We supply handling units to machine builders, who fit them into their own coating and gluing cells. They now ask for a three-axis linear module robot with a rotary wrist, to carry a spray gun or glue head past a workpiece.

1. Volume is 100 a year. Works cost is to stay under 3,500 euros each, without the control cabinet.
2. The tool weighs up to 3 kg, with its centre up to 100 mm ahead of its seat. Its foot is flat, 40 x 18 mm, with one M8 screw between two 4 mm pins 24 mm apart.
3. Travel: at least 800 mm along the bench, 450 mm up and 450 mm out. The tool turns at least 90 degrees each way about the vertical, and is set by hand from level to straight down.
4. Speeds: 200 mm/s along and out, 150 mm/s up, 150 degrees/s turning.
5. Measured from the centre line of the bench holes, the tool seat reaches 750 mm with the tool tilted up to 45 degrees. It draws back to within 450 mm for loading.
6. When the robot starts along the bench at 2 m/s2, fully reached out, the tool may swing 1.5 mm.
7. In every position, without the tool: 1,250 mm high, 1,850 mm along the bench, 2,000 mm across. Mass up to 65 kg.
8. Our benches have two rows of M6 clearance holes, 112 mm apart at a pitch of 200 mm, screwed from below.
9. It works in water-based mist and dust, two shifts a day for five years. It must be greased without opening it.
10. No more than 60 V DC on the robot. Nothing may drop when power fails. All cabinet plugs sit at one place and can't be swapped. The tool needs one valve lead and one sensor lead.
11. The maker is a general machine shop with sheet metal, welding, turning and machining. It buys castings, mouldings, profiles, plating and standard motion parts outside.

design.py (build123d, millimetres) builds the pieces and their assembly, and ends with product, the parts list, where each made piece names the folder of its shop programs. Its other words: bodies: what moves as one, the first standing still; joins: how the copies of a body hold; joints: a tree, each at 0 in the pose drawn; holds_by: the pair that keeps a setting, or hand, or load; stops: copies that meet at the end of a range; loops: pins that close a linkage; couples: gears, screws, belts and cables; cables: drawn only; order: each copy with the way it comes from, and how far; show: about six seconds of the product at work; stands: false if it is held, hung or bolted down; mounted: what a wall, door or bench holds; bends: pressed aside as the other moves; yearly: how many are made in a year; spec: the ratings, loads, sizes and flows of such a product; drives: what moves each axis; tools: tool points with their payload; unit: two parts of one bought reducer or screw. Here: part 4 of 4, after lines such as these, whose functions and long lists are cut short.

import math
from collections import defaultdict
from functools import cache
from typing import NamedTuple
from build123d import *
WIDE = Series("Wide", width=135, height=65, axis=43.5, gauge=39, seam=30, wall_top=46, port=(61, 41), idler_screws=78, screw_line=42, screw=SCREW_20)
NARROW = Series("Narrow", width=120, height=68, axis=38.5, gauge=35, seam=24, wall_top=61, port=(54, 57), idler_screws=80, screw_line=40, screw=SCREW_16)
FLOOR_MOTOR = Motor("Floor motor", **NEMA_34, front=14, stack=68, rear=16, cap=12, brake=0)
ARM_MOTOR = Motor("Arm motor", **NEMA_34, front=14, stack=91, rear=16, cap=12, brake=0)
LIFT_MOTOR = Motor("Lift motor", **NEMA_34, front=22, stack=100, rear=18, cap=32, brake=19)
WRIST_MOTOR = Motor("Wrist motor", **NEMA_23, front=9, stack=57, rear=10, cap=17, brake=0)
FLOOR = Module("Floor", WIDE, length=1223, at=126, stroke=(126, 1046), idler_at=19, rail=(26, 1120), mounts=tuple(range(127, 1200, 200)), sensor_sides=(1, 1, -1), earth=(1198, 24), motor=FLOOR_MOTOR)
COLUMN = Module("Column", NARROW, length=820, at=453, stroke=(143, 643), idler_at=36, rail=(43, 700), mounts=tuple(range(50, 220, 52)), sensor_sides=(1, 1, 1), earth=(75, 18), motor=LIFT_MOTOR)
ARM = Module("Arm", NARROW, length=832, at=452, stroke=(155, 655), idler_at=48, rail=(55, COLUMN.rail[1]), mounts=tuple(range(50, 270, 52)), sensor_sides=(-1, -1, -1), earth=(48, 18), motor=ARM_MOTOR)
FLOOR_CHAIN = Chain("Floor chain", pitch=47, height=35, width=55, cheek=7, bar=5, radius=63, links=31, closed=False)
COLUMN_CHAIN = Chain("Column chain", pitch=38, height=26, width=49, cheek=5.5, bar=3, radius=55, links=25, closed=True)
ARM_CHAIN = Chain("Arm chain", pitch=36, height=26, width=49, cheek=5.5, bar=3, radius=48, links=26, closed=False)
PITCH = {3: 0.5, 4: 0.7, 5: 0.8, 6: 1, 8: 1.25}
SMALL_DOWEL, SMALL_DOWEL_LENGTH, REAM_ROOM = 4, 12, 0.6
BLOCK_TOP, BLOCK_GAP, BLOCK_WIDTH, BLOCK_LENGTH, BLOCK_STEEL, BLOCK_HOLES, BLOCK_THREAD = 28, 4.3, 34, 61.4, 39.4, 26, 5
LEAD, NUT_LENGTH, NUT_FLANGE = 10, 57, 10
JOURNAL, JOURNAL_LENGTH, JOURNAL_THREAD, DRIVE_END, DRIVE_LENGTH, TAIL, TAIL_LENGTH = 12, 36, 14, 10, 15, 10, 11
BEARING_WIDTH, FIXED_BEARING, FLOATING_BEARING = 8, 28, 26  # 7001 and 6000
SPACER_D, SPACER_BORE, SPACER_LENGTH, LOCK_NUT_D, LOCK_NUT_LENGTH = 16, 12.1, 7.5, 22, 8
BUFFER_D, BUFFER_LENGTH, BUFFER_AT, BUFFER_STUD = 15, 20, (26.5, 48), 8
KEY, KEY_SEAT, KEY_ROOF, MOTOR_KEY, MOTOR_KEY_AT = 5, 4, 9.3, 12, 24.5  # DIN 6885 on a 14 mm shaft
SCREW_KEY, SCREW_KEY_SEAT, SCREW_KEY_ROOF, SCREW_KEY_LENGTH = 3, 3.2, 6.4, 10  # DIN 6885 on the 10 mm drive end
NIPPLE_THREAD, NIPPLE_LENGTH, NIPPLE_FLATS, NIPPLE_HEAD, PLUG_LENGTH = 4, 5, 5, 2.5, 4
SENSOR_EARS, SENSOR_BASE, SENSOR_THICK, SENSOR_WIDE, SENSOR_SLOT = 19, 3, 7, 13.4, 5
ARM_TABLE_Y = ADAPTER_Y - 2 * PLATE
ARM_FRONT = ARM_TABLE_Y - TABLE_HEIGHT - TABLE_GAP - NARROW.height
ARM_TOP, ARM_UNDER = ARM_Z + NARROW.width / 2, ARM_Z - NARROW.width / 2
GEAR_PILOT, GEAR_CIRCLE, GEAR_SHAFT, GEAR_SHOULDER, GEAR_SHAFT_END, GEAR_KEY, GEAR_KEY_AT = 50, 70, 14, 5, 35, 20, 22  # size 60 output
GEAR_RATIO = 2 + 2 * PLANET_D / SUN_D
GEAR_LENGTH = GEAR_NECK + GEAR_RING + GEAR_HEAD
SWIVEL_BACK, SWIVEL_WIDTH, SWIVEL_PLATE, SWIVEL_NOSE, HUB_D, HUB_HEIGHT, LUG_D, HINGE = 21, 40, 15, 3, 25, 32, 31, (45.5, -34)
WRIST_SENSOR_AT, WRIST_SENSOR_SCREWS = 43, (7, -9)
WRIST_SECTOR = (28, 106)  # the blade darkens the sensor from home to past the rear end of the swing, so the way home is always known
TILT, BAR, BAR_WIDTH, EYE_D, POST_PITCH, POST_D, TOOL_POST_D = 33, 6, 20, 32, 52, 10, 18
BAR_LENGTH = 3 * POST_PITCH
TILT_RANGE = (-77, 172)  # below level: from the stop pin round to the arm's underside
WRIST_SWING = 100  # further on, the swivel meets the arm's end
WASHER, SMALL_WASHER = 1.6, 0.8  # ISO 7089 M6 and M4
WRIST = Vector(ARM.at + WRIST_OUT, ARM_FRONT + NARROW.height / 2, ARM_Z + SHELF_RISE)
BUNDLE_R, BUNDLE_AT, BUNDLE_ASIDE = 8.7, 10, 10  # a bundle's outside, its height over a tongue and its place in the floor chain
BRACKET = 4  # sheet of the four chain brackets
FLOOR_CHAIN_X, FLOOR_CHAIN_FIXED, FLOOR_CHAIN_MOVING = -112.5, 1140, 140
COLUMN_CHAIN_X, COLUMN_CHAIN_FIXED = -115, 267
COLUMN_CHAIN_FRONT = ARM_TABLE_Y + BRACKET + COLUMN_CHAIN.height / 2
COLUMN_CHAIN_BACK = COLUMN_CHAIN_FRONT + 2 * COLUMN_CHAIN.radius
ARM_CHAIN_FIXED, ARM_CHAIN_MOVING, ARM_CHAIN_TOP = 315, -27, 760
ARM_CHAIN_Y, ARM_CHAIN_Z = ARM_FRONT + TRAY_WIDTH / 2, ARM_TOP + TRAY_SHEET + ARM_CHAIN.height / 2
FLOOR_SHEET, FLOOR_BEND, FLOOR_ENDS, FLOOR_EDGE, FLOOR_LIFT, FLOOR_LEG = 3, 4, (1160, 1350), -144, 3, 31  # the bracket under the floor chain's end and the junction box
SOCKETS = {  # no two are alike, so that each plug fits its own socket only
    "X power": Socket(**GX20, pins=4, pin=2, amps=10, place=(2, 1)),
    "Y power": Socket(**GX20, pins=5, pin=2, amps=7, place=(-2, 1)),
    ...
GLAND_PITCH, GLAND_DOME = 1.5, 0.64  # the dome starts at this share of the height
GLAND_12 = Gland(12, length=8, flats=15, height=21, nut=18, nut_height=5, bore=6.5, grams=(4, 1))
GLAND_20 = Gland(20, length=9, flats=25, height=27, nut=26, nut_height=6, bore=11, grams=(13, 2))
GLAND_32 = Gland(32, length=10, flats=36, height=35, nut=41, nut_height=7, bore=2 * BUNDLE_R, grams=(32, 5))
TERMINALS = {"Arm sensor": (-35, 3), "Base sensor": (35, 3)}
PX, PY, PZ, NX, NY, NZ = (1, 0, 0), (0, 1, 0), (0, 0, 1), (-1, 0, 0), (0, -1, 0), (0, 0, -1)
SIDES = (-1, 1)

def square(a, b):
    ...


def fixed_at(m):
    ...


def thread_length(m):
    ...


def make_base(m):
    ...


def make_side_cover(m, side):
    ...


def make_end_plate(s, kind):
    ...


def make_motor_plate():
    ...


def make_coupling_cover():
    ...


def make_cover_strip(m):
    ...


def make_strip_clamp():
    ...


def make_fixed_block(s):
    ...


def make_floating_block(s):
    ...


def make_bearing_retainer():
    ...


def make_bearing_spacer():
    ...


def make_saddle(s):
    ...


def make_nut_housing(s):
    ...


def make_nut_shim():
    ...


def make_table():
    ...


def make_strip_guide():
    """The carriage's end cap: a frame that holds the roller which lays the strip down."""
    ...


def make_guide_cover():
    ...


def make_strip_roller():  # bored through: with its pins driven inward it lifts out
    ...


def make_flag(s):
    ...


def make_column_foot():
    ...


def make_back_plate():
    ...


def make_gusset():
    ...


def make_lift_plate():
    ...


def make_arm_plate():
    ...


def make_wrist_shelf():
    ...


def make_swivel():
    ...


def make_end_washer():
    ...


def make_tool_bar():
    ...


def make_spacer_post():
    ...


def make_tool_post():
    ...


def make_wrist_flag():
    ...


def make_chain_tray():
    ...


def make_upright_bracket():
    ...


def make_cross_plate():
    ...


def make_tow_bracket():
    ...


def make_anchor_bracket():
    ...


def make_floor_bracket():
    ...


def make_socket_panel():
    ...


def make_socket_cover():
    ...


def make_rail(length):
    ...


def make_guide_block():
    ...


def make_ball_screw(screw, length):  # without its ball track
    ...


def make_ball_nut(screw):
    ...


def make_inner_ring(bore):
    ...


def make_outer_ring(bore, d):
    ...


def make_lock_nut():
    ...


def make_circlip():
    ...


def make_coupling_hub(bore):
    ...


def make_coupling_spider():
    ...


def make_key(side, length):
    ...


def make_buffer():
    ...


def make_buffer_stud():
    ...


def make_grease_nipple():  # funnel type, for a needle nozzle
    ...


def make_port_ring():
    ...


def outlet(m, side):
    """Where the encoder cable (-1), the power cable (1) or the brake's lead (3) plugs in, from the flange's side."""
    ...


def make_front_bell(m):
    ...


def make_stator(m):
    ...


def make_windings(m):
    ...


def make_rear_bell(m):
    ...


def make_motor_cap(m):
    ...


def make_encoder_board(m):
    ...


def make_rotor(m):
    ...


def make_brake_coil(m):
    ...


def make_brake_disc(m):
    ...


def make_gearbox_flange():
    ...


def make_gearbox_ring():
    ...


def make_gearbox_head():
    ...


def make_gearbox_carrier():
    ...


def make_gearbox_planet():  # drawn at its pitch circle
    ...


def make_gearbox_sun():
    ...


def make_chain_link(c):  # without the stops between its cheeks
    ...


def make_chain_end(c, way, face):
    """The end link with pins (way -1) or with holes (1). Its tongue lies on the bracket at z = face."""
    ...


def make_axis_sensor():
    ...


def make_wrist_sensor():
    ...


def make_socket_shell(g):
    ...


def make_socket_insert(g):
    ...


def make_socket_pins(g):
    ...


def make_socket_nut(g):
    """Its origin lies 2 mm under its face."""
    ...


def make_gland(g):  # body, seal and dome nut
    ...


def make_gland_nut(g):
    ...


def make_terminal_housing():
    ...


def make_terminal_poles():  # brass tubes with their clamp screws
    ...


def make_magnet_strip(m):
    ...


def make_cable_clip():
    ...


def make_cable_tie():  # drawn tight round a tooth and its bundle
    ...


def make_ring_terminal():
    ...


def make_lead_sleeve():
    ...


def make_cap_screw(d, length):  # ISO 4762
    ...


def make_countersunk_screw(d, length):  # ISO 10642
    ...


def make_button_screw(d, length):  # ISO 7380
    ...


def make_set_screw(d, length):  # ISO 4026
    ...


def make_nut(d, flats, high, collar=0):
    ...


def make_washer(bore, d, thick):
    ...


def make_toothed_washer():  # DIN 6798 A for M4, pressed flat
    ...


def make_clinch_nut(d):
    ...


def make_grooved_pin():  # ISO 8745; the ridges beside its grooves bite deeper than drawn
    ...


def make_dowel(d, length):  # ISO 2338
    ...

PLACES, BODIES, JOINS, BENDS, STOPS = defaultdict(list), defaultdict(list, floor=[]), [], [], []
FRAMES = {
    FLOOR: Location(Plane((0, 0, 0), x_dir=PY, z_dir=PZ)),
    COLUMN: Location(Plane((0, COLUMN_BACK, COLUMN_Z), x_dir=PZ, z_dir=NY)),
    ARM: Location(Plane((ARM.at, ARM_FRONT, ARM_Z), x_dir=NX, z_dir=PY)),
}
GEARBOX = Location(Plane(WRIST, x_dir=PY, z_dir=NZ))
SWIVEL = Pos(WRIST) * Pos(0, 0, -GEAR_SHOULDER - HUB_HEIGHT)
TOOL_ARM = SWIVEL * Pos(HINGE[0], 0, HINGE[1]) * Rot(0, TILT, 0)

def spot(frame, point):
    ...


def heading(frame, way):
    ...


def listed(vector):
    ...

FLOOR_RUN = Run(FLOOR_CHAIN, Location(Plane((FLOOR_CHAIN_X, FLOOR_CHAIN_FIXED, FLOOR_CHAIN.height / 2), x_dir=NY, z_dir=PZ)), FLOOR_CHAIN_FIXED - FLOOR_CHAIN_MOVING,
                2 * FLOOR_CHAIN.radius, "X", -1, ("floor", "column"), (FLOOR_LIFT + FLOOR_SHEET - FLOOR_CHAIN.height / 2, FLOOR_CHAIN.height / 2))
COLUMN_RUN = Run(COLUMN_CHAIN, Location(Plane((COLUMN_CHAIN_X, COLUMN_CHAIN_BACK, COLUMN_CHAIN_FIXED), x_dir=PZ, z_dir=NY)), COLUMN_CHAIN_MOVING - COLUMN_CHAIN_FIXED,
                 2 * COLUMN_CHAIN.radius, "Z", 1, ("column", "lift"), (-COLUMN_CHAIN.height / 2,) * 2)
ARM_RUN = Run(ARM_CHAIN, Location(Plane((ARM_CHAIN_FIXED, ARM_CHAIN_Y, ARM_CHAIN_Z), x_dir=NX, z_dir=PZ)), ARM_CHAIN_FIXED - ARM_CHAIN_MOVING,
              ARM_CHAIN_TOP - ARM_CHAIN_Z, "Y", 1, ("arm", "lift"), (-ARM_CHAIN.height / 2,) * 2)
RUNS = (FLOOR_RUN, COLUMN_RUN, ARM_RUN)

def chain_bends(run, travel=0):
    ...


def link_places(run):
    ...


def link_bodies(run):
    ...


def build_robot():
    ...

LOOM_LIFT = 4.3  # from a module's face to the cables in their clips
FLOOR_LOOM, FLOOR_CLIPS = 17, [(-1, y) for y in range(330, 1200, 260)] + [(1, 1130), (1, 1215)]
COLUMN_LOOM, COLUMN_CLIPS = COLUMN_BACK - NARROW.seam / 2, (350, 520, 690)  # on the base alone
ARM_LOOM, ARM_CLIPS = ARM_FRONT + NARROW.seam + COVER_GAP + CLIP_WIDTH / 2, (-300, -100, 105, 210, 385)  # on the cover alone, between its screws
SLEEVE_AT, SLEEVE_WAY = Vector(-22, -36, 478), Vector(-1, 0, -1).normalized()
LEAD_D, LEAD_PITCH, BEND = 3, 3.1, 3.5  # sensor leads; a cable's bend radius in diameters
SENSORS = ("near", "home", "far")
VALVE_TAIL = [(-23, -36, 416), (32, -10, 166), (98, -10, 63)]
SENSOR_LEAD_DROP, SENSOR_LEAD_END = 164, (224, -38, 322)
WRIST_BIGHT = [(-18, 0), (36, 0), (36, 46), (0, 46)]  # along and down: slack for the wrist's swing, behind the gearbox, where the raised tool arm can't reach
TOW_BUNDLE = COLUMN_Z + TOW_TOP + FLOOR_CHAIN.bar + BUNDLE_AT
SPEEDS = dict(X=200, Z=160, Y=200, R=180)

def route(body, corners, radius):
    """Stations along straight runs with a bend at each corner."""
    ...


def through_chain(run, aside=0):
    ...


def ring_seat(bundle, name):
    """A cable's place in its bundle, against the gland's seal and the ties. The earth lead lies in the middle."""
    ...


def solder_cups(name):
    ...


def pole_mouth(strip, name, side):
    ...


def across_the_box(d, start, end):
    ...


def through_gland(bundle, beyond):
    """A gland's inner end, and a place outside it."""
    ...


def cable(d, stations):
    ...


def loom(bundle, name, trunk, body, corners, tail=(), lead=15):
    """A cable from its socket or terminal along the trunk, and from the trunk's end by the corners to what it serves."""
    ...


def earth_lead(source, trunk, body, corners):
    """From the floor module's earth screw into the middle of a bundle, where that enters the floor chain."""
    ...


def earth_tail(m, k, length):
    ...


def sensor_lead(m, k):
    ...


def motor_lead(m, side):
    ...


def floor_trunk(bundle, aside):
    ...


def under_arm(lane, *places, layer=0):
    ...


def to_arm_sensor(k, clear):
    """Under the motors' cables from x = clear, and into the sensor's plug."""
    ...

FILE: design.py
def arm_cables():
    """Through all three chains to the arm motor, the wrist motor, all four sensors, the tool's two leads and the arm's earth screw."""
    x, rise = FLOOR_CHAIN_X - BUNDLE_ASIDE, 200
    front, behind = COLUMN_CHAIN_FRONT, ARM_TABLE_Y + BRACKET + BUNDLE_AT
    trunk = (floor_trunk("arm", -BUNDLE_ASIDE)
             + route("column", [(x, 165, TOW_BUNDLE), (x, 215, TOW_BUNDLE), (COLUMN_CHAIN_X, 215, rise), (COLUMN_CHAIN_X, COLUMN_CHAIN_BACK, rise), (COLUMN_CHAIN_X, COLUMN_CHAIN_BACK, 250)], 26)
             + through_chain(COLUMN_RUN)
             + route("lift", [(COLUMN_CHAIN_X, front, 720), (COLUMN_CHAIN_X, front, 672), (-66, behind, 672), (-50, behind, ARM_CHAIN_TOP),
                              (38, behind, ARM_CHAIN_TOP), (38, ARM_CHAIN_Y, ARM_CHAIN_TOP), (-10, ARM_CHAIN_Y, ARM_CHAIN_TOP)], 26)
             + [(body, point, -way) for body, point, way in through_chain(ARM_RUN)[::-1]]
             + [("arm", Vector(ARM_CHAIN_FIXED + 40, ARM_CHAIN_Y, ARM_CHAIN_Z), Vector(PX))])
    over, under, back = ARM_TOP + 8, ARM_UNDER - LOOM_LIFT - 2, ARM_FRONT + NARROW.height + 11

    def round_the_end(x, lane, out=0, layer=0):
        top, far, low = over + out * LEAD_PITCH, back + out * LEAD_PITCH, under - out * LEAD_PITCH
        return [(x, ARM_CHAIN_Y, top), (x, far, top), (x, far, low), (x, ARM_LOOM + lane, low), *under_arm(lane, 400, 393, 377, 370, layer=layer)]

    def past_sensors(lane, layer=0):
        return under_arm(lane - swerve, 328, 262, layer=layer) + under_arm(lane, 225, 218, layer=layer)

    cables, swerve = [], 11.5
    for name, side, x, lane, out in (("Y power", 1, 430.5, -1.5, 3), ("Y encoder", -1, 435.4, 4.1, 0)):  # short of the hinge bolt's swing
        end, shift = motor_lead(ARM, side), 4 * side
        along = past_sensors(lane) + under_arm(lane, -108, -115) + under_arm(lane - swerve, -190, -236) + under_arm(lane, -285, -292, -335, -341)
        across = [*under_arm(lane, -358 - shift), (-388 - shift, ARM_FRONT - 12, 491), (-455 - shift, ARM_FRONT - 12, 602), (-485, end.Y, end.Z), end]
        cables.append(loom("arm", name, trunk, "arm", round_the_end(x, lane, out) + along + across))
    rear, second, first = 8.3, -6.1, -9.2  # the leads' lanes in the clips
    for k, layer in enumerate(SIDES):
        cables.append(loom("arm", f"Y {SENSORS[k]}", trunk, "arm", round_the_end(428.2, rear, k - 1, layer) + to_arm_sensor(k, 332 + k * LEAD_PITCH)))
    cables.append(loom("arm", "Y far", trunk, "arm", round_the_end(431.3, second, -1) + past_sensors(second) + under_arm(second, -108, -115) + to_arm_sensor(2, -180)))

    # The tool's two leads end free: they hang from the arm until a tool is fitted, and are then clipped along it. Their stations on "column" only shape them
    hanging = [("arm" if point.Z > ARM_UNDER - 100 else "column", point, way) for _, point, way in route("arm", VALVE_TAIL, 0)]
    sleeve = [SLEEVE_AT - SLEEVE_WAY * 16, SLEEVE_AT + SLEEVE_WAY * 8]
    cables.append(loom("arm", "tool valve", trunk, "arm", round_the_end(431.3, first, 0, -1) + past_sensors(first, -1) + under_arm(first, 97, 80, layer=-1) + sleeve, hanging))
    cables.append(loom("arm", "tool sensor", trunk, "arm", round_the_end(431.3, first, 1, 1) + past_sensors(first, 1) + under_arm(first, 200, SENSOR_LEAD_DROP, layer=1) + [SENSOR_LEAD_END]))

    for name, side in (("R power", 1), ("R encoder", -1)):
        end = spot(GEARBOX * Pos(0, 0, -GEAR_LENGTH), outlet(WRIST_MOTOR, side))
        y, z = ARM_CHAIN_Y + 3 * side, ARM_TOP + 6.5
        cables.append(loom("arm", name, trunk, "arm", [(390, y, z), (425, y, z), (450, end.Y + 5, z), (end.X, end.Y + 5, z), (end.X, end.Y, end.Z - 20), end]))
    sensor, beside = spot(SWIVEL, (WRIST_SENSOR_AT, SENSOR_THICK / 2, 4)), HUB_D / 2 + 4
    inward, mouth = [spot(SWIVEL * Rot(0, 0, WRIST_SECTOR[1] + 12), (r, 0, 16)) for r in (48, 36)]  # past the blade's end
    bight = [(inward.X + x, inward.Y, over - drop) for x, drop in WRIST_BIGHT]
    loop = route("wrist", [spot(SWIVEL, (4, beside, 4)), spot(SWIVEL, (WRIST_SENSOR_AT, beside, 4)), sensor], 9.5)
    cables.append(loom("arm", "R home", trunk, "arm", [(420, ARM_CHAIN_Y + 4, over), *bight, inward, mouth], loop))
    tail = earth_tail(FLOOR, 1, 20)
    return cables + [earth_lead(tail + [tail[-1] + Vector(0, 50, 20)], trunk, "arm", earth_tail(ARM, 0, 6)[::-1])]


def column_cables():
    """Through the floor chain and up the column's left side."""
    x, side_x, low = FLOOR_CHAIN_X + BUNDLE_ASIDE, -NARROW.width / 2 - LOOM_LIFT, 195
    trunk = floor_trunk("column", BUNDLE_ASIDE) + route("column", [(x, 165, TOW_BUNDLE), (x, 212, TOW_BUNDLE), (-72, 212, low), (-72, 175, low)], 26)
    cables = []
    for name, side, lane in (("Z power", 1, 2.6), ("Z encoder", -1, -3), ("Z brake", 3, 7.2)):
        end, y = motor_lead(COLUMN, side), COLUMN_LOOM + lane
        corners = [(side_x, y, low), (side_x, y, 770), (side_x, y, 780), (side_x, end.Y - 10, 900), (side_x, end.Y - 10, 955), (end.X, end.Y, end.Z - 25), end]
        cables.append(loom("column", name, trunk, "column", corners))
    for k, sensor in enumerate(SENSORS):
        end, y = sensor_lead(COLUMN, k), COLUMN_LOOM - 13.1 + LEAD_D * k
        cables.append(loom("column", f"Z {sensor}", trunk, "column", [(side_x, y, low), (side_x, y, end.Z), end]))
    return cables + [earth_lead(earth_tail(FLOOR, 0, 40), trunk, "column", earth_tail(COLUMN, 0, 15)[::-1])]


def floor_cables():
    """The floor motor's pair, the floor sensors' leads in their clips, and the tails from the terminal strips to their sockets."""
    cables = [cable(LEAD_D, across_the_box(LEAD_D, solder_cups(strip), pole_mouth(strip, "24 V", 1))) for strip in TERMINALS]
    trunk, bight = route("floor", through_gland("floor motor", 0), 0), 23
    for name, side in (("X power", 1), ("X encoder", -1)):
        end = motor_lead(FLOOR, side)
        cables.append(loom("floor motor", name, trunk, "floor", [(end.X, trunk[-1][1].Y - bight, end.Z), end], lead=bight))
    trunk, wall = route("floor", through_gland("floor sensors", 15), 0), WIDE.width / 2 + LOOM_LIFT
    for k, lane in enumerate(SIDES):
        end, z = sensor_lead(FLOOR, k), FLOOR_LOOM + lane * LEAD_PITCH / 2
        past_the_earth = [(-wall - 8, FLOOR.earth[0] + 30, z - 3), (-wall - 8, FLOOR_ENDS[0], z - 3), (-wall, FLOOR_ENDS[0] - 30, z), (-wall, FLOOR_ENDS[0] - 40, z)]
        cables.append(loom("floor sensors", f"X {SENSORS[k]}", trunk, "floor", [*past_the_earth, (-wall, end.Y, z), end]))
    (x, y, _), end, over = trunk[-1][1] + ring_seat("floor sensors", "X far") + Vector(NY) * 15, sensor_lead(FLOOR, 2), WIDE.axis + FLOOR_MOTOR.frame / 2 + LEAD_D
    return cables + [loom("floor sensors", "X far", trunk, "floor", [(x, y, over), (wall, y, over), (wall, y, FLOOR_LOOM), (wall, end.Y, FLOOR_LOOM), end])]


def show(frames=110):
    steps, rest, last = [], [chain_bends(run) for run in RUNS], dict.fromkeys(SPEEDS, 0)
    for k in range(1, frames + 1):
        t = math.tau * k / frames
        swell = (1 - math.cos(t)) / 2
        move = {"X": 500 * swell, "Z": swell * (-70 - 300 * math.sin(t)), "Y": swell * (60 + 130 * math.cos(2 * t)), "R": 100 * swell * math.sin(2 * t)}
        seconds = max(0.055, *[abs(move[axis] - last[axis]) / speed for axis, speed in SPEEDS.items()])
        for run, drawn in zip(RUNS, rest):
            move |= {body: bend - start for body, bend, start in zip(link_bodies(run), chain_bends(run, move[run.axis]), drawn)}
        steps.append({"move": {joint: round(value, 5) for joint, value in move.items()}, "seconds": math.ceil(1000 * seconds) / 1000, "steady": True})
        last = move
    return steps


def chain_joints(run):
    limit = 2 * math.degrees(math.asin(run.chain.pitch / 2 / run.chain.radius))
    bodies, axis = link_bodies(run), listed(heading(run.frame, NY))
    return [{"name": body, "type": "hinge", "on": before, "moves": body, "at": listed(place.position), "axis": axis, "range": [round(-bend, 3), round(limit - bend, 3)], "limp": True}
            for before, body, place, bend in zip([run.bodies[0]] + bodies, bodies, link_places(run), chain_bends(run))]


def axis_joints(name, m, parent, child, still, way):
    """A module's slide, and the hinge of its screw."""
    frame, s = FRAMES[m], m.series
    return [{"name": name, "type": "slide", "on": parent, "moves": child, "at": listed(spot(frame, (m.at, 0, s.axis))), "axis": way, "range": [end - m.at for end in m.stroke]},
            {"name": f"{name} screw", "type": "hinge", "on": still, "moves": f"{name} screw", "at": listed(spot(frame, (fixed_at(m) + BEARING_WIDTH, 0, s.axis))), "axis": listed(heading(frame, PX))}]


def made(folder, material="aluminium 6061-T6", finish="anodised aluminium", **more):
    return {"folder": folder, "material": material, "finish": finish, **more}


def stainless(folder):
    return made(folder, "stainless steel 304", "brushed stainless steel")


def bought(name, material, finish, grams, **more):
    return {"bought": name, "material": material, "finish": finish, "grams": grams, **more}


def thread(male, d, pitch, start, end):
    return {"male": male, "d": d, "pitch": pitch, "from": start, "to": end}


def series_pieces(m):
    s, folder, length = m.series, m.series.name.lower(), thread_length(m)
    rail = f"profile rail and carriage 15, standard, {m.rail[1]} long, 11.4 kN"
    screw = f"ball screw and nut {s.screw.d} x {LEAD}, thread {length:.0f} long, 10.8 kN, grease hole in the body"
    return {
        f"{s.name} drive end plate": made(f"{folder}_drive_end_plate"),
        f"{s.name} fixed block": made(f"{folder}_fixed_block"),
        f"{s.name} floating block": made(f"{folder}_floating_block"),
        f"{s.name} saddle": made(f"{folder}_saddle"),
        f"{s.name} nut housing": made(f"{folder}_nut_housing"),
        f"{s.name} flag": stainless(f"{folder}_flag"),
        f"{s.name} rail": bought(rail, "bearing steel", "ground steel", round(1.45 * m.rail[1])),
        f"{s.name} guide block": bought(rail, "bearing steel", "ground steel", 180, threads=[
            thread(False, 4, PITCH[4], [x, y, BLOCK_TOP], [x, y, BLOCK_TOP - BLOCK_THREAD]) for x, y in square(BLOCK_HOLES, BLOCK_HOLES)]),
        f"{s.name} ball screw": bought(screw, "bearing steel", "bright steel", round(0.0057 * s.screw.d**2 * length + 40), threads=[
            thread(True, JOURNAL, 1, [0, 0, -JOURNAL_LENGTH], [0, 0, JOURNAL_THREAD - JOURNAL_LENGTH])]),
        f"{s.name} ball nut": bought(screw, "bearing steel", "grey steel", 241 if s == NARROW else 390),
    }


def module_pieces(m):
    folder = m.name.lower()
    return {
        f"{m.name} base": made(f"{folder}_base", "aluminium 6063-T6"),
        f"{m.name} left cover": made(f"{folder}_left_cover", "aluminium 6063-T6"),
        f"{m.name} right cover": made(f"{folder}_right_cover", "aluminium 6063-T6"),
        f"{m.name} end plate": made(f"{folder}_end_plate"),
        f"{m.name} cover strip": made(f"{folder}_cover_strip", "stainless spring steel 301", "polished stainless steel", flexible=True),
        f"{m.name} magnet strip": bought(f"self-adhesive magnetic tape 3 x 1.5, {m.length} long", "bonded ferrite", "dark brown plastic", round(0.017 * m.length)),
    }


def motor_pieces(m, name, grams, bells):
    shares = {"stator": ("laminated steel", "black paint", 0.5), "windings": ("copper", "copper", 0.12), "rotor": ("steel", "ground steel", 0.26),
              "front bell": ("die-cast aluminium", bells, 0.05), "rear bell": ("die-cast aluminium", "black paint", 0.045),
              "cap": ("die-cast aluminium", bells, 0.022), "encoder board": ("FR4", "green plastic", 0.003)}
    pieces = {f"{m.name} {part}": bought(name, material, finish, round(grams * share)) for part, (material, finish, share) in shares.items()}
    if m.brake:
        pieces |= {f"{m.name} brake coil": bought(name, "mild steel S235", "zinc steel", 480), f"{m.name} brake disc": bought(name, "steel with linings", "black plastic", 50)}
    return pieces


def socket_pieces(name, g):
    sold, (shell, insert, nut) = f"GX aviation connector, {g.thread} mm panel socket, {g.pins} pins, {250 if g.thread == 20 else 125} V, {g.amps} A", g.grams
    return {
        f"{name} socket shell": bought(sold, "zinc alloy, nickel plated", "nickel", shell, threads=[thread(True, g.thread, 1, [0, 0, 0], [0, 0, g.front])]),
        f"{name} socket insert": bought(sold, "phenolic", "black plastic", insert),
        f"{name} socket pins": bought(sold, "brass, silver plated", "brass", round(0.0052 * g.pins * g.pin**2 * (g.cup + g.back + g.front - 2), 2)),
        f"{name} socket nut": bought(sold, "brass, nickel plated", "nickel", nut, threads=[thread(False, g.thread, 1, [0, 0, 2], [0, 0, 4])]),
    }


def gland_pieces(g):
    sold = f"cable gland M{g.thread} x {GLAND_PITCH}, polyamide, IP68, with locknut"
    return {
        f"Gland M{g.thread}": bought(sold, "PA6", "black plastic", g.grams[0], threads=[thread(True, g.thread, GLAND_PITCH, [0, 0, 0], [0, 0, -g.length])]),
        f"Gland nut M{g.thread}": bought(sold, "PA6", "black plastic", g.grams[1], threads=[thread(False, g.thread, GLAND_PITCH, [0, 0, 0], [0, 0, g.nut_height])]),
    }


ORDER, MOTORS, SCREWS = build_robot()

if __name__ == "__main__":
    assembly = Compound(children=[
        PLACES["Floor base"][0] * make_base(FLOOR),  # Floor base-1
        PLACES["Floor left cover"][0] * make_side_cover(FLOOR, 1),  # Floor left cover-1
        PLACES["Floor right cover"][0] * make_side_cover(FLOOR, -1),  # Floor right cover-1
        PLACES["Floor end plate"][0] * make_end_plate(WIDE, "idle"),  # Floor end plate-1
        PLACES["Floor cover strip"][0] * make_cover_strip(FLOOR),  # Floor cover strip-1
        *[place * make_magnet_strip(FLOOR) for place in PLACES["Floor magnet strip"]],  # Floor magnet strip
        PLACES["Column base"][0] * make_base(COLUMN),  # Column base-1
        PLACES["Column left cover"][0] * make_side_cover(COLUMN, 1),  # Column left cover-1
        PLACES["Column right cover"][0] * make_side_cover(COLUMN, -1),  # Column right cover-1
        PLACES["Column end plate"][0] * make_end_plate(NARROW, "idle"),  # Column end plate-1
        PLACES["Column cover strip"][0] * make_cover_strip(COLUMN),  # Column cover strip-1
        *[place * make_magnet_strip(COLUMN) for place in PLACES["Column magnet strip"]],  # Column magnet strip
        PLACES["Arm base"][0] * make_base(ARM),  # Arm base-1
        PLACES["Arm left cover"][0] * make_side_cover(ARM, 1),  # Arm left cover-1
        PLACES["Arm right cover"][0] * make_side_cover(ARM, -1),  # Arm right cover-1
        PLACES["Arm end plate"][0] * make_end_plate(NARROW, "wrist"),  # Arm end plate-1
        PLACES["Arm cover strip"][0] * make_cover_strip(ARM),  # Arm cover strip-1
        *[place * make_magnet_strip(ARM) for place in PLACES["Arm magnet strip"]],  # Arm magnet strip
        PLACES["Wide drive end plate"][0] * make_end_plate(WIDE, "motor"),  # Wide drive end plate-1
        PLACES["Wide fixed block"][0] * make_fixed_block(WIDE),  # Wide fixed block-1
        PLACES["Wide floating block"][0] * make_floating_block(WIDE),  # Wide floating block-1
        PLACES["Wide saddle"][0] * make_saddle(WIDE),  # Wide saddle-1
        PLACES["Wide nut housing"][0] * make_nut_housing(WIDE),  # Wide nut housing-1
        *[place * make_flag(WIDE) for place in PLACES["Wide flag"]],  # Wide flag
        *[place * make_rail(FLOOR.rail[1]) for place in PLACES["Wide rail"]],  # Wide rail
        *[place * make_guide_block() for place in PLACES["Wide guide block"]],  # Wide guide block
        PLACES["Wide ball screw"][0] * make_ball_screw(WIDE.screw, thread_length(FLOOR)),  # Wide ball screw-1
        PLACES["Wide ball nut"][0] * make_ball_nut(WIDE.screw),  # Wide ball nut-1
        *[place * make_end_plate(NARROW, "motor") for place in PLACES["Narrow drive end plate"]],  # Narrow drive end plate
        *[place * make_fixed_block(NARROW) for place in PLACES["Narrow fixed block"]],  # Narrow fixed block
        *[place * make_floating_block(NARROW) for place in PLACES["Narrow floating block"]],  # Narrow floating block
        *[place * make_saddle(NARROW) for place in PLACES["Narrow saddle"]],  # Narrow saddle
        *[place * make_nut_housing(NARROW) for place in PLACES["Narrow nut housing"]],  # Narrow nut housing
        *[place * make_flag(NARROW) for place in PLACES["Narrow flag"]],  # Narrow flag
        *[place * make_rail(ARM.rail[1]) for place in PLACES["Narrow rail"]],  # Narrow rail
        *[place * make_guide_block() for place in PLACES["Narrow guide block"]],  # Narrow guide block
        *[place * make_ball_screw(NARROW.screw, thread_length(ARM)) for place in PLACES["Narrow ball screw"]],  # Narrow ball screw
        *[place * make_ball_nut(NARROW.screw) for place in PLACES["Narrow ball nut"]],  # Narrow ball nut
        *[place * make_table() for place in PLACES["Table"]],  # Table
        *[place * make_bearing_retainer() for place in PLACES["Bearing retainer"]],  # Bearing retainer
        *[place * make_bearing_spacer() for place in PLACES["Bearing spacer"]],  # Bearing spacer
        *[place * make_lock_nut() for place in PLACES["Lock nut"]],  # Lock nut
        *[place * make_coupling_spider() for place in PLACES["Coupling spider"]],  # Coupling spider
        *[place * make_circlip() for place in PLACES["Circlip"]],  # Circlip
        *[place * make_motor_plate() for place in PLACES["Motor plate"]],  # Motor plate
        *[place * make_strip_roller() for place in PLACES["Strip roller"]],  # Strip roller
        *[place * make_strip_guide() for place in PLACES["Strip guide"]],  # Strip guide
        *[place * make_grooved_pin() for place in PLACES["Grooved pin"]],  # Grooved pin
        *[place * make_guide_cover() for place in PLACES["Guide cover"]],  # Guide cover
        *[place * make_strip_clamp() for place in PLACES["Strip clamp"]],  # Strip clamp
        *[place * make_coupling_cover() for place in PLACES["Coupling cover"]],  # Coupling cover
        *[place * make_axis_sensor() for place in PLACES["Axis sensor"]],  # Axis sensor
        PLACES["Column foot"][0] * make_column_foot(),  # Column foot-1
        PLACES["Back plate"][0] * make_back_plate(),  # Back plate-1
        *[place * make_gusset() for place in PLACES["Gusset"]],  # Gusset
        PLACES["Lift plate"][0] * make_lift_plate(),  # Lift plate-1
        PLACES["Wrist shelf"][0] * make_wrist_shelf(),  # Wrist shelf-1
        PLACES["Arm plate"][0] * make_arm_plate(),  # Arm plate-1
        PLACES["Upright bracket"][0] * make_upright_bracket(),  # Upright bracket-1
        PLACES["Cross plate"][0] * make_cross_plate(),  # Cross plate-1
        PLACES["Gearbox flange"][0] * make_gearbox_flange(),  # Gearbox flange-1
        PLACES["Gearbox ring"][0] * make_gearbox_ring(),  # Gearbox ring-1
        PLACES["Gearbox head"][0] * make_gearbox_head(),  # Gearbox head-1
        PLACES["Gearbox carrier"][0] * make_gearbox_carrier(),  # Gearbox carrier-1
        PLACES["Gearbox sun"][0] * make_gearbox_sun(),  # Gearbox sun-1
        *[place * make_gearbox_planet() for place in PLACES["Gearbox planet"]],  # Gearbox planet
        PLACES["Wrist flag"][0] * make_wrist_flag(),  # Wrist flag-1
        PLACES["Swivel"][0] * make_swivel(),  # Swivel-1
        PLACES["Wrist sensor"][0] * make_wrist_sensor(),  # Wrist sensor-1
        PLACES["End washer"][0] * make_end_washer(),  # End washer-1
        *[place * make_tool_bar() for place in PLACES["Tool bar"]],  # Tool bar
        PLACES["Chain tray"][0] * make_chain_tray(),  # Chain tray-1
        PLACES["Tow bracket"][0] * make_tow_bracket(),  # Tow bracket-1
        PLACES["Anchor bracket"][0] * make_anchor_bracket(),  # Anchor bracket-1
        PLACES["Floor bracket"][0] * make_floor_bracket(),  # Floor bracket-1
        PLACES["Socket panel"][0] * make_socket_panel(),  # Socket panel-1
        PLACES["Socket cover"][0] * make_socket_cover(),  # Socket cover-1
        *[place * make_cable_clip() for place in PLACES["Cable clip"]],  # Cable clip
        *[place * make_toothed_washer() for place in PLACES["Toothed washer"]],  # Toothed washer
        *[place * make_ring_terminal() for place in PLACES["Ring terminal"]],  # Ring terminal
        *[place * make_cable_tie() for place in PLACES["Cable tie"]],  # Cable tie
        PLACES["Lead sleeve"][0] * make_lead_sleeve(),  # Lead sleeve-1
        *[place * make_spacer_post() for place in PLACES["Spacer post"]],  # Spacer post
        PLACES["Tool post"][0] * make_tool_post(),  # Tool post-1
        *[place * make_inner_ring(JOURNAL) for place in PLACES["Fixed bearing inner ring"]],  # Fixed bearing inner ring
        *[place * make_outer_ring(JOURNAL, FIXED_BEARING) for place in PLACES["Fixed bearing outer ring"]],  # Fixed bearing outer ring
        *[place * make_inner_ring(TAIL) for place in PLACES["Floating bearing inner ring"]],  # Floating bearing inner ring
        *[place * make_outer_ring(TAIL, FLOATING_BEARING) for place in PLACES["Floating bearing outer ring"]],  # Floating bearing outer ring
        *[place * make_coupling_hub(DRIVE_END) for place in PLACES["Coupling screw hub"]],  # Coupling screw hub
        *[place * make_coupling_hub(ARM_MOTOR.shaft) for place in PLACES["Coupling motor hub"]],  # Coupling motor hub
        *[place * make_key(KEY, MOTOR_KEY) for place in PLACES["Motor key"]],  # Motor key
        PLACES["Gearbox key"][0] * make_key(KEY, GEAR_KEY),  # Gearbox key-1
        *[place * make_key(SCREW_KEY, SCREW_KEY_LENGTH) for place in PLACES["Screw key"]],  # Screw key
        *[place * make_buffer() for place in PLACES["Buffer"]],  # Buffer
        *[place * make_buffer_stud() for place in PLACES["Buffer stud"]],  # Buffer stud
        *[place * make_nut_shim() for place in PLACES["Nut shim"]],  # Nut shim
        *[place * make_grease_nipple() for place in PLACES["Grease nipple"]],  # Grease nipple
        *[place * make_port_ring() for place in PLACES["Port ring"]],  # Port ring
        PLACES["Floor motor front bell"][0] * make_front_bell(FLOOR_MOTOR),  # Floor motor front bell-1
        PLACES["Floor motor stator"][0] * make_stator(FLOOR_MOTOR),  # Floor motor stator-1
        PLACES["Floor motor windings"][0] * make_windings(FLOOR_MOTOR),  # Floor motor windings-1
        PLACES["Floor motor rear bell"][0] * make_rear_bell(FLOOR_MOTOR),  # Floor motor rear bell-1
        PLACES["Floor motor encoder board"][0] * make_encoder_board(FLOOR_MOTOR),  # Floor motor encoder board-1
        PLACES["Floor motor cap"][0] * make_motor_cap(FLOOR_MOTOR),  # Floor motor cap-1
        PLACES["Floor motor rotor"][0] * make_rotor(FLOOR_MOTOR),  # Floor motor rotor-1
        PLACES["Arm motor front bell"][0] * make_front_bell(ARM_MOTOR),  # Arm motor front bell-1
        PLACES["Arm motor stator"][0] * make_stator(ARM_MOTOR),  # Arm motor stator-1
        PLACES["Arm motor windings"][0] * make_windings(ARM_MOTOR),  # Arm motor windings-1
        PLACES["Arm motor rear bell"][0] * make_rear_bell(ARM_MOTOR),  # Arm motor rear bell-1
        PLACES["Arm motor encoder board"][0] * make_encoder_board(ARM_MOTOR),  # Arm motor encoder board-1
        PLACES["Arm motor cap"][0] * make_motor_cap(ARM_MOTOR),  # Arm motor cap-1
        PLACES["Arm motor rotor"][0] * make_rotor(ARM_MOTOR),  # Arm motor rotor-1
        PLACES["Lift motor front bell"][0] * make_front_bell(LIFT_MOTOR),  # Lift motor front bell-1
        PLACES["Lift motor stator"][0] * make_stator(LIFT_MOTOR),  # Lift motor stator-1
        PLACES["Lift motor windings"][0] * make_windings(LIFT_MOTOR),  # Lift motor windings-1
        PLACES["Lift motor rear bell"][0] * make_rear_bell(LIFT_MOTOR),  # Lift motor rear bell-1
        PLACES["Lift motor encoder board"][0] * make_encoder_board(LIFT_MOTOR),  # Lift motor encoder board-1
        PLACES["Lift motor cap"][0] * make_motor_cap(LIFT_MOTOR),  # Lift motor cap-1
        PLACES["Lift motor rotor"][0] * make_rotor(LIFT_MOTOR),  # Lift motor rotor-1
        PLACES["Lift motor brake coil"][0] * make_brake_coil(LIFT_MOTOR),  # Lift motor brake coil-1
        PLACES["Lift motor brake disc"][0] * make_brake_disc(LIFT_MOTOR),  # Lift motor brake disc-1
        PLACES["Wrist motor front bell"][0] * make_front_bell(WRIST_MOTOR),  # Wrist motor front bell-1
        PLACES["Wrist motor stator"][0] * make_stator(WRIST_MOTOR),  # Wrist motor stator-1
        PLACES["Wrist motor windings"][0] * make_windings(WRIST_MOTOR),  # Wrist motor windings-1
        PLACES["Wrist motor rear bell"][0] * make_rear_bell(WRIST_MOTOR),  # Wrist motor rear bell-1
        PLACES["Wrist motor encoder board"][0] * make_encoder_board(WRIST_MOTOR),  # Wrist motor encoder board-1
        PLACES["Wrist motor cap"][0] * make_motor_cap(WRIST_MOTOR),  # Wrist motor cap-1
        PLACES["Wrist motor rotor"][0] * make_rotor(WRIST_MOTOR),  # Wrist motor rotor-1
        *[place * make_chain_link(FLOOR_CHAIN) for place in PLACES["Floor chain link"]],  # Floor chain link
        PLACES["Floor chain fixed end"][0] * make_chain_end(FLOOR_CHAIN, -1, FLOOR_RUN.faces[0]),  # Floor chain fixed end-1
        PLACES["Floor chain moving end"][0] * make_chain_end(FLOOR_CHAIN, 1, FLOOR_RUN.faces[1]),  # Floor chain moving end-1
        *[place * make_chain_link(COLUMN_CHAIN) for place in PLACES["Column chain link"]],  # Column chain link
        PLACES["Column chain fixed end"][0] * make_chain_end(COLUMN_CHAIN, -1, COLUMN_RUN.faces[0]),  # Column chain fixed end-1
        PLACES["Column chain moving end"][0] * make_chain_end(COLUMN_CHAIN, 1, COLUMN_RUN.faces[1]),  # Column chain moving end-1
        *[place * make_chain_link(ARM_CHAIN) for place in PLACES["Arm chain link"]],  # Arm chain link
        PLACES["Arm chain fixed end"][0] * make_chain_end(ARM_CHAIN, -1, ARM_RUN.faces[0]),  # Arm chain fixed end-1
        PLACES["Arm chain moving end"][0] * make_chain_end(ARM_CHAIN, 1, ARM_RUN.faces[1]),  # Arm chain moving end-1
        PLACES["X power socket shell"][0] * make_socket_shell(SOCKETS["X power"]),  # X power socket shell-1
        PLACES["X power socket insert"][0] * make_socket_insert(SOCKETS["X power"]),  # X power socket insert-1
        PLACES["X power socket pins"][0] * make_socket_pins(SOCKETS["X power"]),  # X power socket pins-1
        PLACES["X power socket nut"][0] * make_socket_nut(SOCKETS["X power"]),  # X power socket nut-1
        PLACES["Y power socket shell"][0] * make_socket_shell(SOCKETS["Y power"]),  # Y power socket shell-1
        PLACES["Y power socket insert"][0] * make_socket_insert(SOCKETS["Y power"]),  # Y power socket insert-1
        PLACES["Y power socket pins"][0] * make_socket_pins(SOCKETS["Y power"]),  # Y power socket pins-1
        PLACES["Y power socket nut"][0] * make_socket_nut(SOCKETS["Y power"]),  # Y power socket nut-1
        PLACES["Z power socket shell"][0] * make_socket_shell(SOCKETS["Z power"]),  # Z power socket shell-1
        PLACES["Z power socket insert"][0] * make_socket_insert(SOCKETS["Z power"]),  # Z power socket insert-1
        PLACES["Z power socket pins"][0] * make_socket_pins(SOCKETS["Z power"]),  # Z power socket pins-1
        PLACES["Z power socket nut"][0] * make_socket_nut(SOCKETS["Z power"]),  # Z power socket nut-1
        PLACES["R power socket shell"][0] * make_socket_shell(SOCKETS["R power"]),  # R power socket shell-1
        PLACES["R power socket insert"][0] * make_socket_insert(SOCKETS["R power"]),  # R power socket insert-1
        PLACES["R power socket pins"][0] * make_socket_pins(SOCKETS["R power"]),  # R power socket pins-1
        PLACES["R power socket nut"][0] * make_socket_nut(SOCKETS["R power"]),  # R power socket nut-1
        PLACES["X encoder socket shell"][0] * make_socket_shell(SOCKETS["X encoder"]),  # X encoder socket shell-1
        PLACES["X encoder socket insert"][0] * make_socket_insert(SOCKETS["X encoder"]),  # X encoder socket insert-1
        PLACES["X encoder socket pins"][0] * make_socket_pins(SOCKETS["X encoder"]),  # X encoder socket pins-1
        PLACES["X encoder socket nut"][0] * make_socket_nut(SOCKETS["X encoder"]),  # X encoder socket nut-1
        PLACES["Y encoder socket shell"][0] * make_socket_shell(SOCKETS["Y encoder"]),  # Y encoder socket shell-1
        PLACES["Y encoder socket insert"][0] * make_socket_insert(SOCKETS["Y encoder"]),  # Y encoder socket insert-1
        PLACES["Y encoder socket pins"][0] * make_socket_pins(SOCKETS["Y encoder"]),  # Y encoder socket pins-1
        PLACES["Y encoder socket nut"][0] * make_socket_nut(SOCKETS["Y encoder"]),  # Y encoder socket nut-1
        PLACES["Z encoder socket shell"][0] * make_socket_shell(SOCKETS["Z encoder"]),  # Z encoder socket shell-1
        PLACES["Z encoder socket insert"][0] * make_socket_insert(SOCKETS["Z encoder"]),  # Z encoder socket insert-1
        PLACES["Z encoder socket pins"][0] * make_socket_pins(SOCKETS["Z encoder"]),  # Z encoder socket pins-1
        PLACES["Z encoder socket nut"][0] * make_socket_nut(SOCKETS["Z encoder"]),  # Z encoder socket nut-1
        PLACES["R encoder socket shell"][0] * make_socket_shell(SOCKETS["R encoder"]),  # R encoder socket shell-1
        PLACES["R encoder socket insert"][0] * make_socket_insert(SOCKETS["R encoder"]),  # R encoder socket insert-1
        PLACES["R encoder socket pins"][0] * make_socket_pins(SOCKETS["R encoder"]),  # R encoder socket pins-1
        PLACES["R encoder socket nut"][0] * make_socket_nut(SOCKETS["R encoder"]),  # R encoder socket nut-1
        PLACES["Base sensor socket shell"][0] * make_socket_shell(SOCKETS["Base sensor"]),  # Base sensor socket shell-1
        PLACES["Base sensor socket insert"][0] * make_socket_insert(SOCKETS["Base sensor"]),  # Base sensor socket insert-1
        PLACES["Base sensor socket pins"][0] * make_socket_pins(SOCKETS["Base sensor"]),  # Base sensor socket pins-1
        PLACES["Base sensor socket nut"][0] * make_socket_nut(SOCKETS["Base sensor"]),  # Base sensor socket nut-1
        PLACES["Arm sensor socket shell"][0] * make_socket_shell(SOCKETS["Arm sensor"]),  # Arm sensor socket shell-1
        PLACES["Arm sensor socket insert"][0] * make_socket_insert(SOCKETS["Arm sensor"]),  # Arm sensor socket insert-1
        PLACES["Arm sensor socket pins"][0] * make_socket_pins(SOCKETS["Arm sensor"]),  # Arm sensor socket pins-1
        PLACES["Arm sensor socket nut"][0] * make_socket_nut(SOCKETS["Arm sensor"]),  # Arm sensor socket nut-1
        PLACES["Gland M12"][0] * make_gland(GLAND_12),  # Gland M12-1
        PLACES["Gland nut M12"][0] * make_gland_nut(GLAND_12),  # Gland nut M12-1
        PLACES["Gland M20"][0] * make_gland(GLAND_20),  # Gland M20-1
        PLACES["Gland nut M20"][0] * make_gland_nut(GLAND_20),  # Gland nut M20-1
        *[place * make_gland(GLAND_32) for place in PLACES["Gland M32"]],  # Gland M32
        *[place * make_gland_nut(GLAND_32) for place in PLACES["Gland nut M32"]],  # Gland nut M32
        *[place * make_terminal_housing() for place in PLACES["Terminal strip housing"]],  # Terminal strip housing
        *[place * make_terminal_poles() for place in PLACES["Terminal strip poles"]],  # Terminal strip poles
        *[place * make_button_screw(2.5, 10) for place in PLACES["Button screw M2.5x10"]],  # Button screw M2.5x10
        *[place * make_button_screw(3, 6) for place in PLACES["Button screw M3x6"]],  # Button screw M3x6
        *[place * make_button_screw(3, 8) for place in PLACES["Button screw M3x8"]],  # Button screw M3x8
        *[place * make_button_screw(3, 10) for place in PLACES["Button screw M3x10"]],  # Button screw M3x10
        *[place * make_button_screw(3, 12) for place in PLACES["Button screw M3x12"]],  # Button screw M3x12
        *[place * make_button_screw(4, 6) for place in PLACES["Button screw M4x6"]],  # Button screw M4x6
        *[place * make_button_screw(4, 8) for place in PLACES["Button screw M4x8"]],  # Button screw M4x8
        *[place * make_button_screw(4, 10) for place in PLACES["Button screw M4x10"]],  # Button screw M4x10
        PLACES["Button screw M4x12"][0] * make_button_screw(4, 12),  # Button screw M4x12-1
        *[place * make_button_screw(5, 10) for place in PLACES["Button screw M5x10"]],  # Button screw M5x10
        *[place * make_button_screw(6, 16) for place in PLACES["Button screw M6x16"]],  # Button screw M6x16
        *[place * make_cap_screw(4, 12) for place in PLACES["Cap screw M4x12"]],  # Cap screw M4x12
        *[place * make_cap_screw(4, 16) for place in PLACES["Cap screw M4x16"]],  # Cap screw M4x16

        *[place * make_cap_screw(5, 12) for place in PLACES["Cap screw M5x12"]],  # Cap screw M5x12
        *[place * make_cap_screw(5, 20) for place in PLACES["Cap screw M5x20"]],  # Cap screw M5x20
        *[place * make_cap_screw(5, 25) for place in PLACES["Cap screw M5x25"]],  # Cap screw M5x25
        *[place * make_cap_screw(5, 30) for place in PLACES["Cap screw M5x30"]],  # Cap screw M5x30
        *[place * make_cap_screw(6, 16) for place in PLACES["Cap screw M6x16"]],  # Cap screw M6x16
        *[place * make_cap_screw(6, 20) for place in PLACES["Cap screw M6x20"]],  # Cap screw M6x20
        PLACES["Cap screw M6x65"][0] * make_cap_screw(6, 65),  # Cap screw M6x65-1
        *[place * make_countersunk_screw(3, 6) for place in PLACES["Countersunk screw M3x6"]],  # Countersunk screw M3x6
        *[place * make_countersunk_screw(4, 10) for place in PLACES["Countersunk screw M4x10"]],  # Countersunk screw M4x10
        *[place * make_countersunk_screw(4, 14) for place in PLACES["Countersunk screw M4x14"]],  # Countersunk screw M4x14
        *[place * make_countersunk_screw(4, 16) for place in PLACES["Countersunk screw M4x16"]],  # Countersunk screw M4x16
        *[place * make_countersunk_screw(5, 16) for place in PLACES["Countersunk screw M5x16"]],  # Countersunk screw M5x16
        *[place * make_countersunk_screw(5, 20) for place in PLACES["Countersunk screw M5x20"]],  # Countersunk screw M5x20
        *[place * make_countersunk_screw(6, 20) for place in PLACES["Countersunk screw M6x20"]],  # Countersunk screw M6x20
        *[place * make_countersunk_screw(8, 25) for place in PLACES["Countersunk screw M8x25"]],  # Countersunk screw M8x25
        *[place * make_set_screw(3, PLUG_LENGTH) for place in PLACES["Set screw M3x4"]],  # Set screw M3x4
        *[place * make_dowel(SMALL_DOWEL, SMALL_DOWEL_LENGTH) for place in PLACES["Dowel 4x12"]],  # Dowel 4x12
        *[place * make_dowel(4, 28) for place in PLACES["Dowel 4x28"]],  # Dowel 4x28
        *[place * make_dowel(6, 16) for place in PLACES["Dowel 6x16"]],  # Dowel 6x16
        *[place * make_clinch_nut(2.5) for place in PLACES["Clinch nut M2.5"]],  # Clinch nut M2.5
        *[place * make_clinch_nut(3) for place in PLACES["Clinch nut M3"]],  # Clinch nut M3
        *[place * make_clinch_nut(4) for place in PLACES["Clinch nut M4"]],  # Clinch nut M4
        *[place * make_washer(4.3, 9, SMALL_WASHER) for place in PLACES["Washer M4"]],  # Washer M4
        *[place * make_nut(4, 7, 3.2, 1.8) for place in PLACES["Lock nut M4"]],  # Lock nut M4
        *[place * make_nut(5, 8, 4.7, 1.5) for place in PLACES["Lock nut M5"]],  # Lock nut M5
        PLACES["Lock nut M6"][0] * make_nut(6, 10, 5.2, 1.8),  # Lock nut M6-1
        *[place * make_washer(6.4, 12, WASHER) for place in PLACES["Washer M6"]],  # Washer M6
    ])

REDUCER = "planetary gearbox size 60, 10:1, NEMA 23 input with clamp hub, keyed shaft 14, 20 N m"
BUFFER = "polyurethane buffer 15 x 20 M4, one stud, 90 Shore A, 350 N/mm"
THRUST_BEARING = "angular contact ball bearing 7001 AC-2RS, 12 x 28 x 8, sealed both sides, greased for life"
STANDARDS = {"Cap screw": "ISO4762", "Countersunk screw": "ISO10642", "Button screw": "ISO7380", "Set screw": "ISO4026", "Dowel": "ISO2338", "Lock nut": "ISO10511", "Washer": "ISO7089", "Clinch nut": "CLINCH"}
TERMINAL_STRIP = "screw connector block, 8 ways, 2.5 mm2, 450 V, 24 A"

product = {
    "name": "Three-axis linear module robot with rotary wrist",
    "yearly": 100,
    "pieces": {
        **module_pieces(FLOOR), **module_pieces(COLUMN), **module_pieces(ARM), **series_pieces(FLOOR), **series_pieces(ARM),
        "Table": made("table"),
        "Motor plate": made("motor_plate"),
        "Bearing retainer": made("bearing_retainer", "structural steel S355", "zinc steel"),
        "Bearing spacer": made("bearing_spacer", "free-cutting steel 11SMnPb30", "blackened steel"),
        "Strip guide": made("strip_guide", "acetal (POM)", "light grey plastic"),
        "Strip roller": made("strip_roller", "acetal (POM)", "white plastic"),
        "Nut shim": stainless("nut_shim"),
        "Guide cover": stainless("guide_cover"),
        "Strip clamp": stainless("strip_clamp"),
        "Coupling cover": stainless("coupling_cover"),
        "Column foot": made("column_foot"),
        "Back plate": made("back_plate"),
        "Gusset": made("gusset"),
        "Lift plate": made("lift_plate"),
        "Arm plate": made("arm_plate"),
        "Wrist shelf": made("wrist_shelf"),
        "Swivel": made("swivel"),
        "End washer": made("end_washer", "mild steel S235", "zinc steel"),
        "Tool bar": made("tool_bar"),
        "Spacer post": made("spacer_post"),
        "Tool post": made("tool_post"),
        "Wrist flag": stainless("wrist_flag"),
        "Chain tray": stainless("chain_tray"),
        "Upright bracket": stainless("upright_bracket"),
        "Cross plate": made("cross_plate"),
        "Tow bracket": made("tow_bracket", "aluminium 5052-H32"),
        "Anchor bracket": made("anchor_bracket", "aluminium 5052-H32"),
        "Floor bracket": made("floor_bracket", "aluminium 5052-H32"),
        "Socket panel": made("socket_panel", "aluminium 5052-H32"),
        "Socket cover": made("socket_cover", "aluminium 5052-H32"),
        **motor_pieces(FLOOR_MOTOR, "NEMA stepper motor 34, 86 x 98, keyed shaft 14, 6.8 N m, 6 A, with 1000-line encoder", 3000, "aluminium"),
        **motor_pieces(ARM_MOTOR, "NEMA stepper motor 34, 86 x 121, keyed shaft 14, 8.5 N m, 6 A, with 1000-line encoder", 3800, "aluminium"),
        **motor_pieces(LIFT_MOTOR, "NEMA stepper motor 34, 86 x 140, keyed shaft 14, 8.5 N m, 6 A, with 1000-line encoder and 24 V 2 N m brake", 4200, "black paint"),
        **motor_pieces(WRIST_MOTOR, "NEMA stepper motor 23, 57 x 76, D shaft 8, 1.9 N m, 2.8 A, with 1000-line encoder", 1100, "black paint"),
        "Gearbox flange": bought(REDUCER, "aluminium", "aluminium", 110),
        "Gearbox ring": bought(REDUCER, "steel", "black paint", 290),
        "Gearbox head": bought(REDUCER, "aluminium", "aluminium", 190, threads=[
            thread(False, 4, PITCH[4], [x, y, -GEAR_LENGTH], [x, y, 10 - GEAR_LENGTH]) for x, y in square(WRIST_MOTOR.bolts, WRIST_MOTOR.bolts)]),
        "Gearbox carrier": bought(REDUCER, "steel", "ground steel", 280, threads=[thread(False, 5, PITCH[5], [0, 0, GEAR_SHAFT_END], [0, 0, GEAR_SHAFT_END - 14])]),
        "Gearbox planet": bought(REDUCER, "steel", "grey steel", 40),
        "Gearbox sun": bought(REDUCER, "steel", "grey steel", 60),
        "Fixed bearing inner ring": bought(THRUST_BEARING, "bearing steel", "ground steel", 7),
        "Fixed bearing outer ring": bought(THRUST_BEARING, "bearing steel", "ground steel", 14),
        "Floating bearing inner ring": {"bought": "BEARING 6000"},
        "Floating bearing outer ring": {"bought": "BEARING 6000"},
        "Lock nut": bought("slotted bearing lock nut M12x1, 22 x 8, with locking set screw", "steel", "blackened steel", 15, threads=[thread(False, JOURNAL, 1, [0, 0, 0], [0, 0, LOCK_NUT_LENGTH])]),
        "Circlip": bought("shaft circlip DIN 471 10 x 1, groove 9.6 x 1.1", "spring steel", "blackened spring steel", 0.4),
        "Coupling screw hub": bought("jaw coupling size 14 (30 mm), clamp hub, bore 10 with keyway", "aluminium", "aluminium", 30),
        "Coupling motor hub": bought("jaw coupling size 14 (30 mm), clamp hub, bore 14 with keyway", "aluminium", "aluminium", 27),
        "Coupling spider": bought("jaw coupling size 14 (30 mm), spider 98 Shore A, 12.5 N m", "polyurethane", "red plastic", 5),
        "Motor key": bought("parallel key DIN6885 A 5 x 5 x 12, steel C45", "steel C45", "bright steel", 2.1),
        "Screw key": bought("parallel key DIN6885 A 3 x 3 x 10, steel C45", "steel C45", "bright steel", 0.66),
        "Grooved pin": bought("half-length taper grooved pin ISO 8745, 4 x 28", "steel", "bright steel", 2.7),
        "Gearbox key": bought("parallel key DIN6885 A 5 x 5 x 20, steel C45", "steel C45", "bright steel", 3.7),
        "Buffer": bought(BUFFER, "polyurethane rubber", "black rubber", 3.8),
        "Buffer stud": bought(BUFFER, "zinc steel", "zinc steel", 3, threads=[thread(True, 4, PITCH[4], [0, 0, 0], [0, 0, -BUFFER_STUD])]),
        "Grease nipple": bought("funnel-type grease nipple M4, as DIN 3405 A", "steel", "zinc steel", 0.7, threads=[thread(True, NIPPLE_THREAD, PITCH[NIPPLE_THREAD], [0, 0, 0], [0, 0, -NIPPLE_LENGTH])]),
        "Port ring": {"bought": "ORING 2x1.5", "material": "rubber NBR"},
        **{f"{c.name} {part}": bought(f"cable drag chain {c.height - 2 * c.bar} x {c.width - 2 * c.cheek:.0f}, pitch {c.pitch}, R{c.radius}", "PA6-GF30", "black plastic", grams)
           for c, grams in ((FLOOR_CHAIN, 36), (COLUMN_CHAIN, 19), (ARM_CHAIN, 16)) for part in ("link", "fixed end", "moving end")},
        "Axis sensor": bought("slot photo sensor 5 mm, T type, NPN, 24 V 15 mA, with plug", "PBT", "black plastic", 4),
        "Wrist sensor": bought("slot photo sensor 5 mm, upright type, NPN, 24 V 15 mA, with plug", "PBT", "black plastic", 3),
        **{piece: entry for name, g in SOCKETS.items() for piece, entry in socket_pieces(name, g).items()},
        **gland_pieces(GLAND_12), **gland_pieces(GLAND_20), **gland_pieces(GLAND_32),
        "Terminal strip housing": bought(TERMINAL_STRIP, "PA6", "white plastic", 7),
        "Terminal strip poles": bought(TERMINAL_STRIP, "brass, nickel plated", "nickel", 14),
        "Cable clip": bought("self-adhesive flat cable clip 24 x 14", "PA6", "light grey plastic", 1.2),
        "Cable tie": bought("cable tie 100 x 2.5, tail cut off", "PA6", "black plastic", 0.3, flexible=True),
        "Ring terminal": bought("bare ring terminal 2.5 mm2, M4", "copper, tinned", "tin", 1.2),
        "Toothed washer": bought("serrated lock washer DIN 6798 A, M4", "spring steel", "zinc steel", 0.1),
        "Lead sleeve": bought("cable marker sleeve 3 x 14", "PVC", "#5aa0d8 plastic", 0.5),
        **{piece: {"bought": f"{STANDARDS[piece.rpartition(' ')[0]]} {piece.rpartition(' ')[2]}", "finish": "bright steel" if piece.startswith("Dowel") else "zinc steel"}
           for piece in PLACES if piece.rpartition(" ")[0] in STANDARDS},
    },
    "bodies": dict(BODIES),  # strip rollers and planets turn on their pins, but stand with the body that carries them
    "joins": JOINS,
    "joints": [
        *axis_joints("X", FLOOR, "floor", "column", "floor", PY),
        *axis_joints("Z", COLUMN, "column", "lift", "column", PZ),
        *axis_joints("Y", ARM, "lift", "arm", "arm", PX),
        {"name": "R", "type": "hinge", "on": "arm", "moves": "wrist", "at": listed(WRIST), "axis": PZ, "range": [-WRIST_SWING, WRIST_SWING]},
        {"name": "R rotor", "type": "hinge", "on": "arm", "moves": "R rotor", "at": listed(spot(GEARBOX, (0, 0, -GEAR_LENGTH))), "axis": PZ},
        {"name": "tilt", "type": "hinge", "on": "wrist", "moves": "tool arm", "at": listed(TOOL_ARM.position), "axis": PY, "range": [end - TILT for end in TILT_RANGE], "holds_by": ["Tool bar-1", "Swivel-1"]},
        *[joint for run in RUNS for joint in chain_joints(run)],
    ],
    "stops": STOPS,
    "loops": [{"between": [link_bodies(run)[-1], run.bodies[1]], "at": listed(spot(run.frame, (run.reach, 0, run.rise))), "axis": listed(heading(run.frame, PY))} for run in RUNS],
    "couples": [
        *[{"follows": f"{axis} screw", "drive": axis, "ratio": -360 / LEAD, "between": SCREWS[axis], "unit": True} for axis in "XZY"],
        {"follows": "R rotor", "drive": "R", "ratio": GEAR_RATIO, "between": ["Gearbox sun-1", "Gearbox planet-1"], "unit": True},
    ],
    # Four rollers lift each strip through its carriage and lay it down again, so the hump travels. Their pins don't touch the strip, and are listed with them
    "bends": BENDS,
    # Slides: a quarter (rated) and half (peak) of the holding torque, on a lead of 10 at 90%. Wrist: 55% and 83% of it, through 10:1 at 95%.
    # A stepper's torque falls with speed: at the top speeds about half of the rated force is left, so the ramps taper
    "drives": [
        {"joint": "X", "by": MOTORS["X"], "rated": 960, "peak": 1920, "speed": SPEEDS["X"]},
        {"joint": "Z", "by": MOTORS["Z"], "rated": 1200, "peak": 2400, "speed": SPEEDS["Z"], "brake": True},
        {"joint": "Y", "by": MOTORS["Y"], "rated": 1200, "peak": 2400, "speed": SPEEDS["Y"]},
        {"joint": "R", "by": MOTORS["R"], "rated": 10, "peak": 15, "speed": SPEEDS["R"]},
    ],
    "tools": [{"on": "Tool post-1", "at": listed(spot(TOOL_ARM, (BAR_LENGTH, 0, 0))), "payload_kg": 3}],
    # Controller, drivers, safety relay, stop button and the supplies, each with its fuse, stand in a cabinet of their own; no mains reaches the robot.
    # Its ten cables plug into the closed junction box. There each bundle is gripped by a gland, over a glued shrink sleeve, so that no solder joint takes a pull.
    #   48 V, 12 A supply: X, Z and Y drivers, 6 A a phase, by their power sockets (7 A and more) and 6 mm cables (4 x 0.75 mm2).
    #     On the drivers' side of the safety relay a chopper switches in a 4 ohm resistor at 54 V, for what braking feeds back.
    #   36 V, 3 A supply: R driver, 2.8 A a phase, by its 5 A power socket and a 5 mm cable (4 x 0.5 mm2). A 4700 uF capacitor at the driver takes the wrist's braking.
    #   24 V, 2 A supply: Z brake, 0.62 A, from the Z driver's brake output by pins 5 and 6 of socket "Z power" and a 3 mm lead (2 x 0.25 mm2).
    #     The same supply feeds ten NPN sensors, 15 mA each, which go to controller inputs by 3 mm leads (3 x 0.14 mm2). Socket "Base sensor": limits
    #     and home of X and Z. Socket "Arm sensor": Y limits, Y home, R home, and an output (0.2 A) and an input for the tool; all six run in the chains.
    #     Each socket has a terminal strip: six supply cores (0.84 mm2) share a ferrule in one of its 2.5 mm2 poles, and one core goes from each pole to its pin.
    #   5 V, 0.1 A from each driver: its encoder, by its own socket and a 5 mm cable of three pairs.
    #   The stop button's two closed contacts drop the safety relay, which cuts 48 V, 36 V and the brake coil, so that the brake closes.
    #   Earth: the cabinet's wire comes to the floor module's earth screw, and a 2.5 mm2 lead goes on from there to the column's and to the arm's.
    # Each cable is one line, without its cores and its plug
    "cables": arm_cables() + column_cables() + floor_cables(),
    "order": ORDER,
    "show": show(),
    "stands": False,
    "mounted": ["Floor base-1"],  # by twelve M6 from under the bench, inside a guarded cell
    "spec": {"volts": 48, "grams": 57000},
}
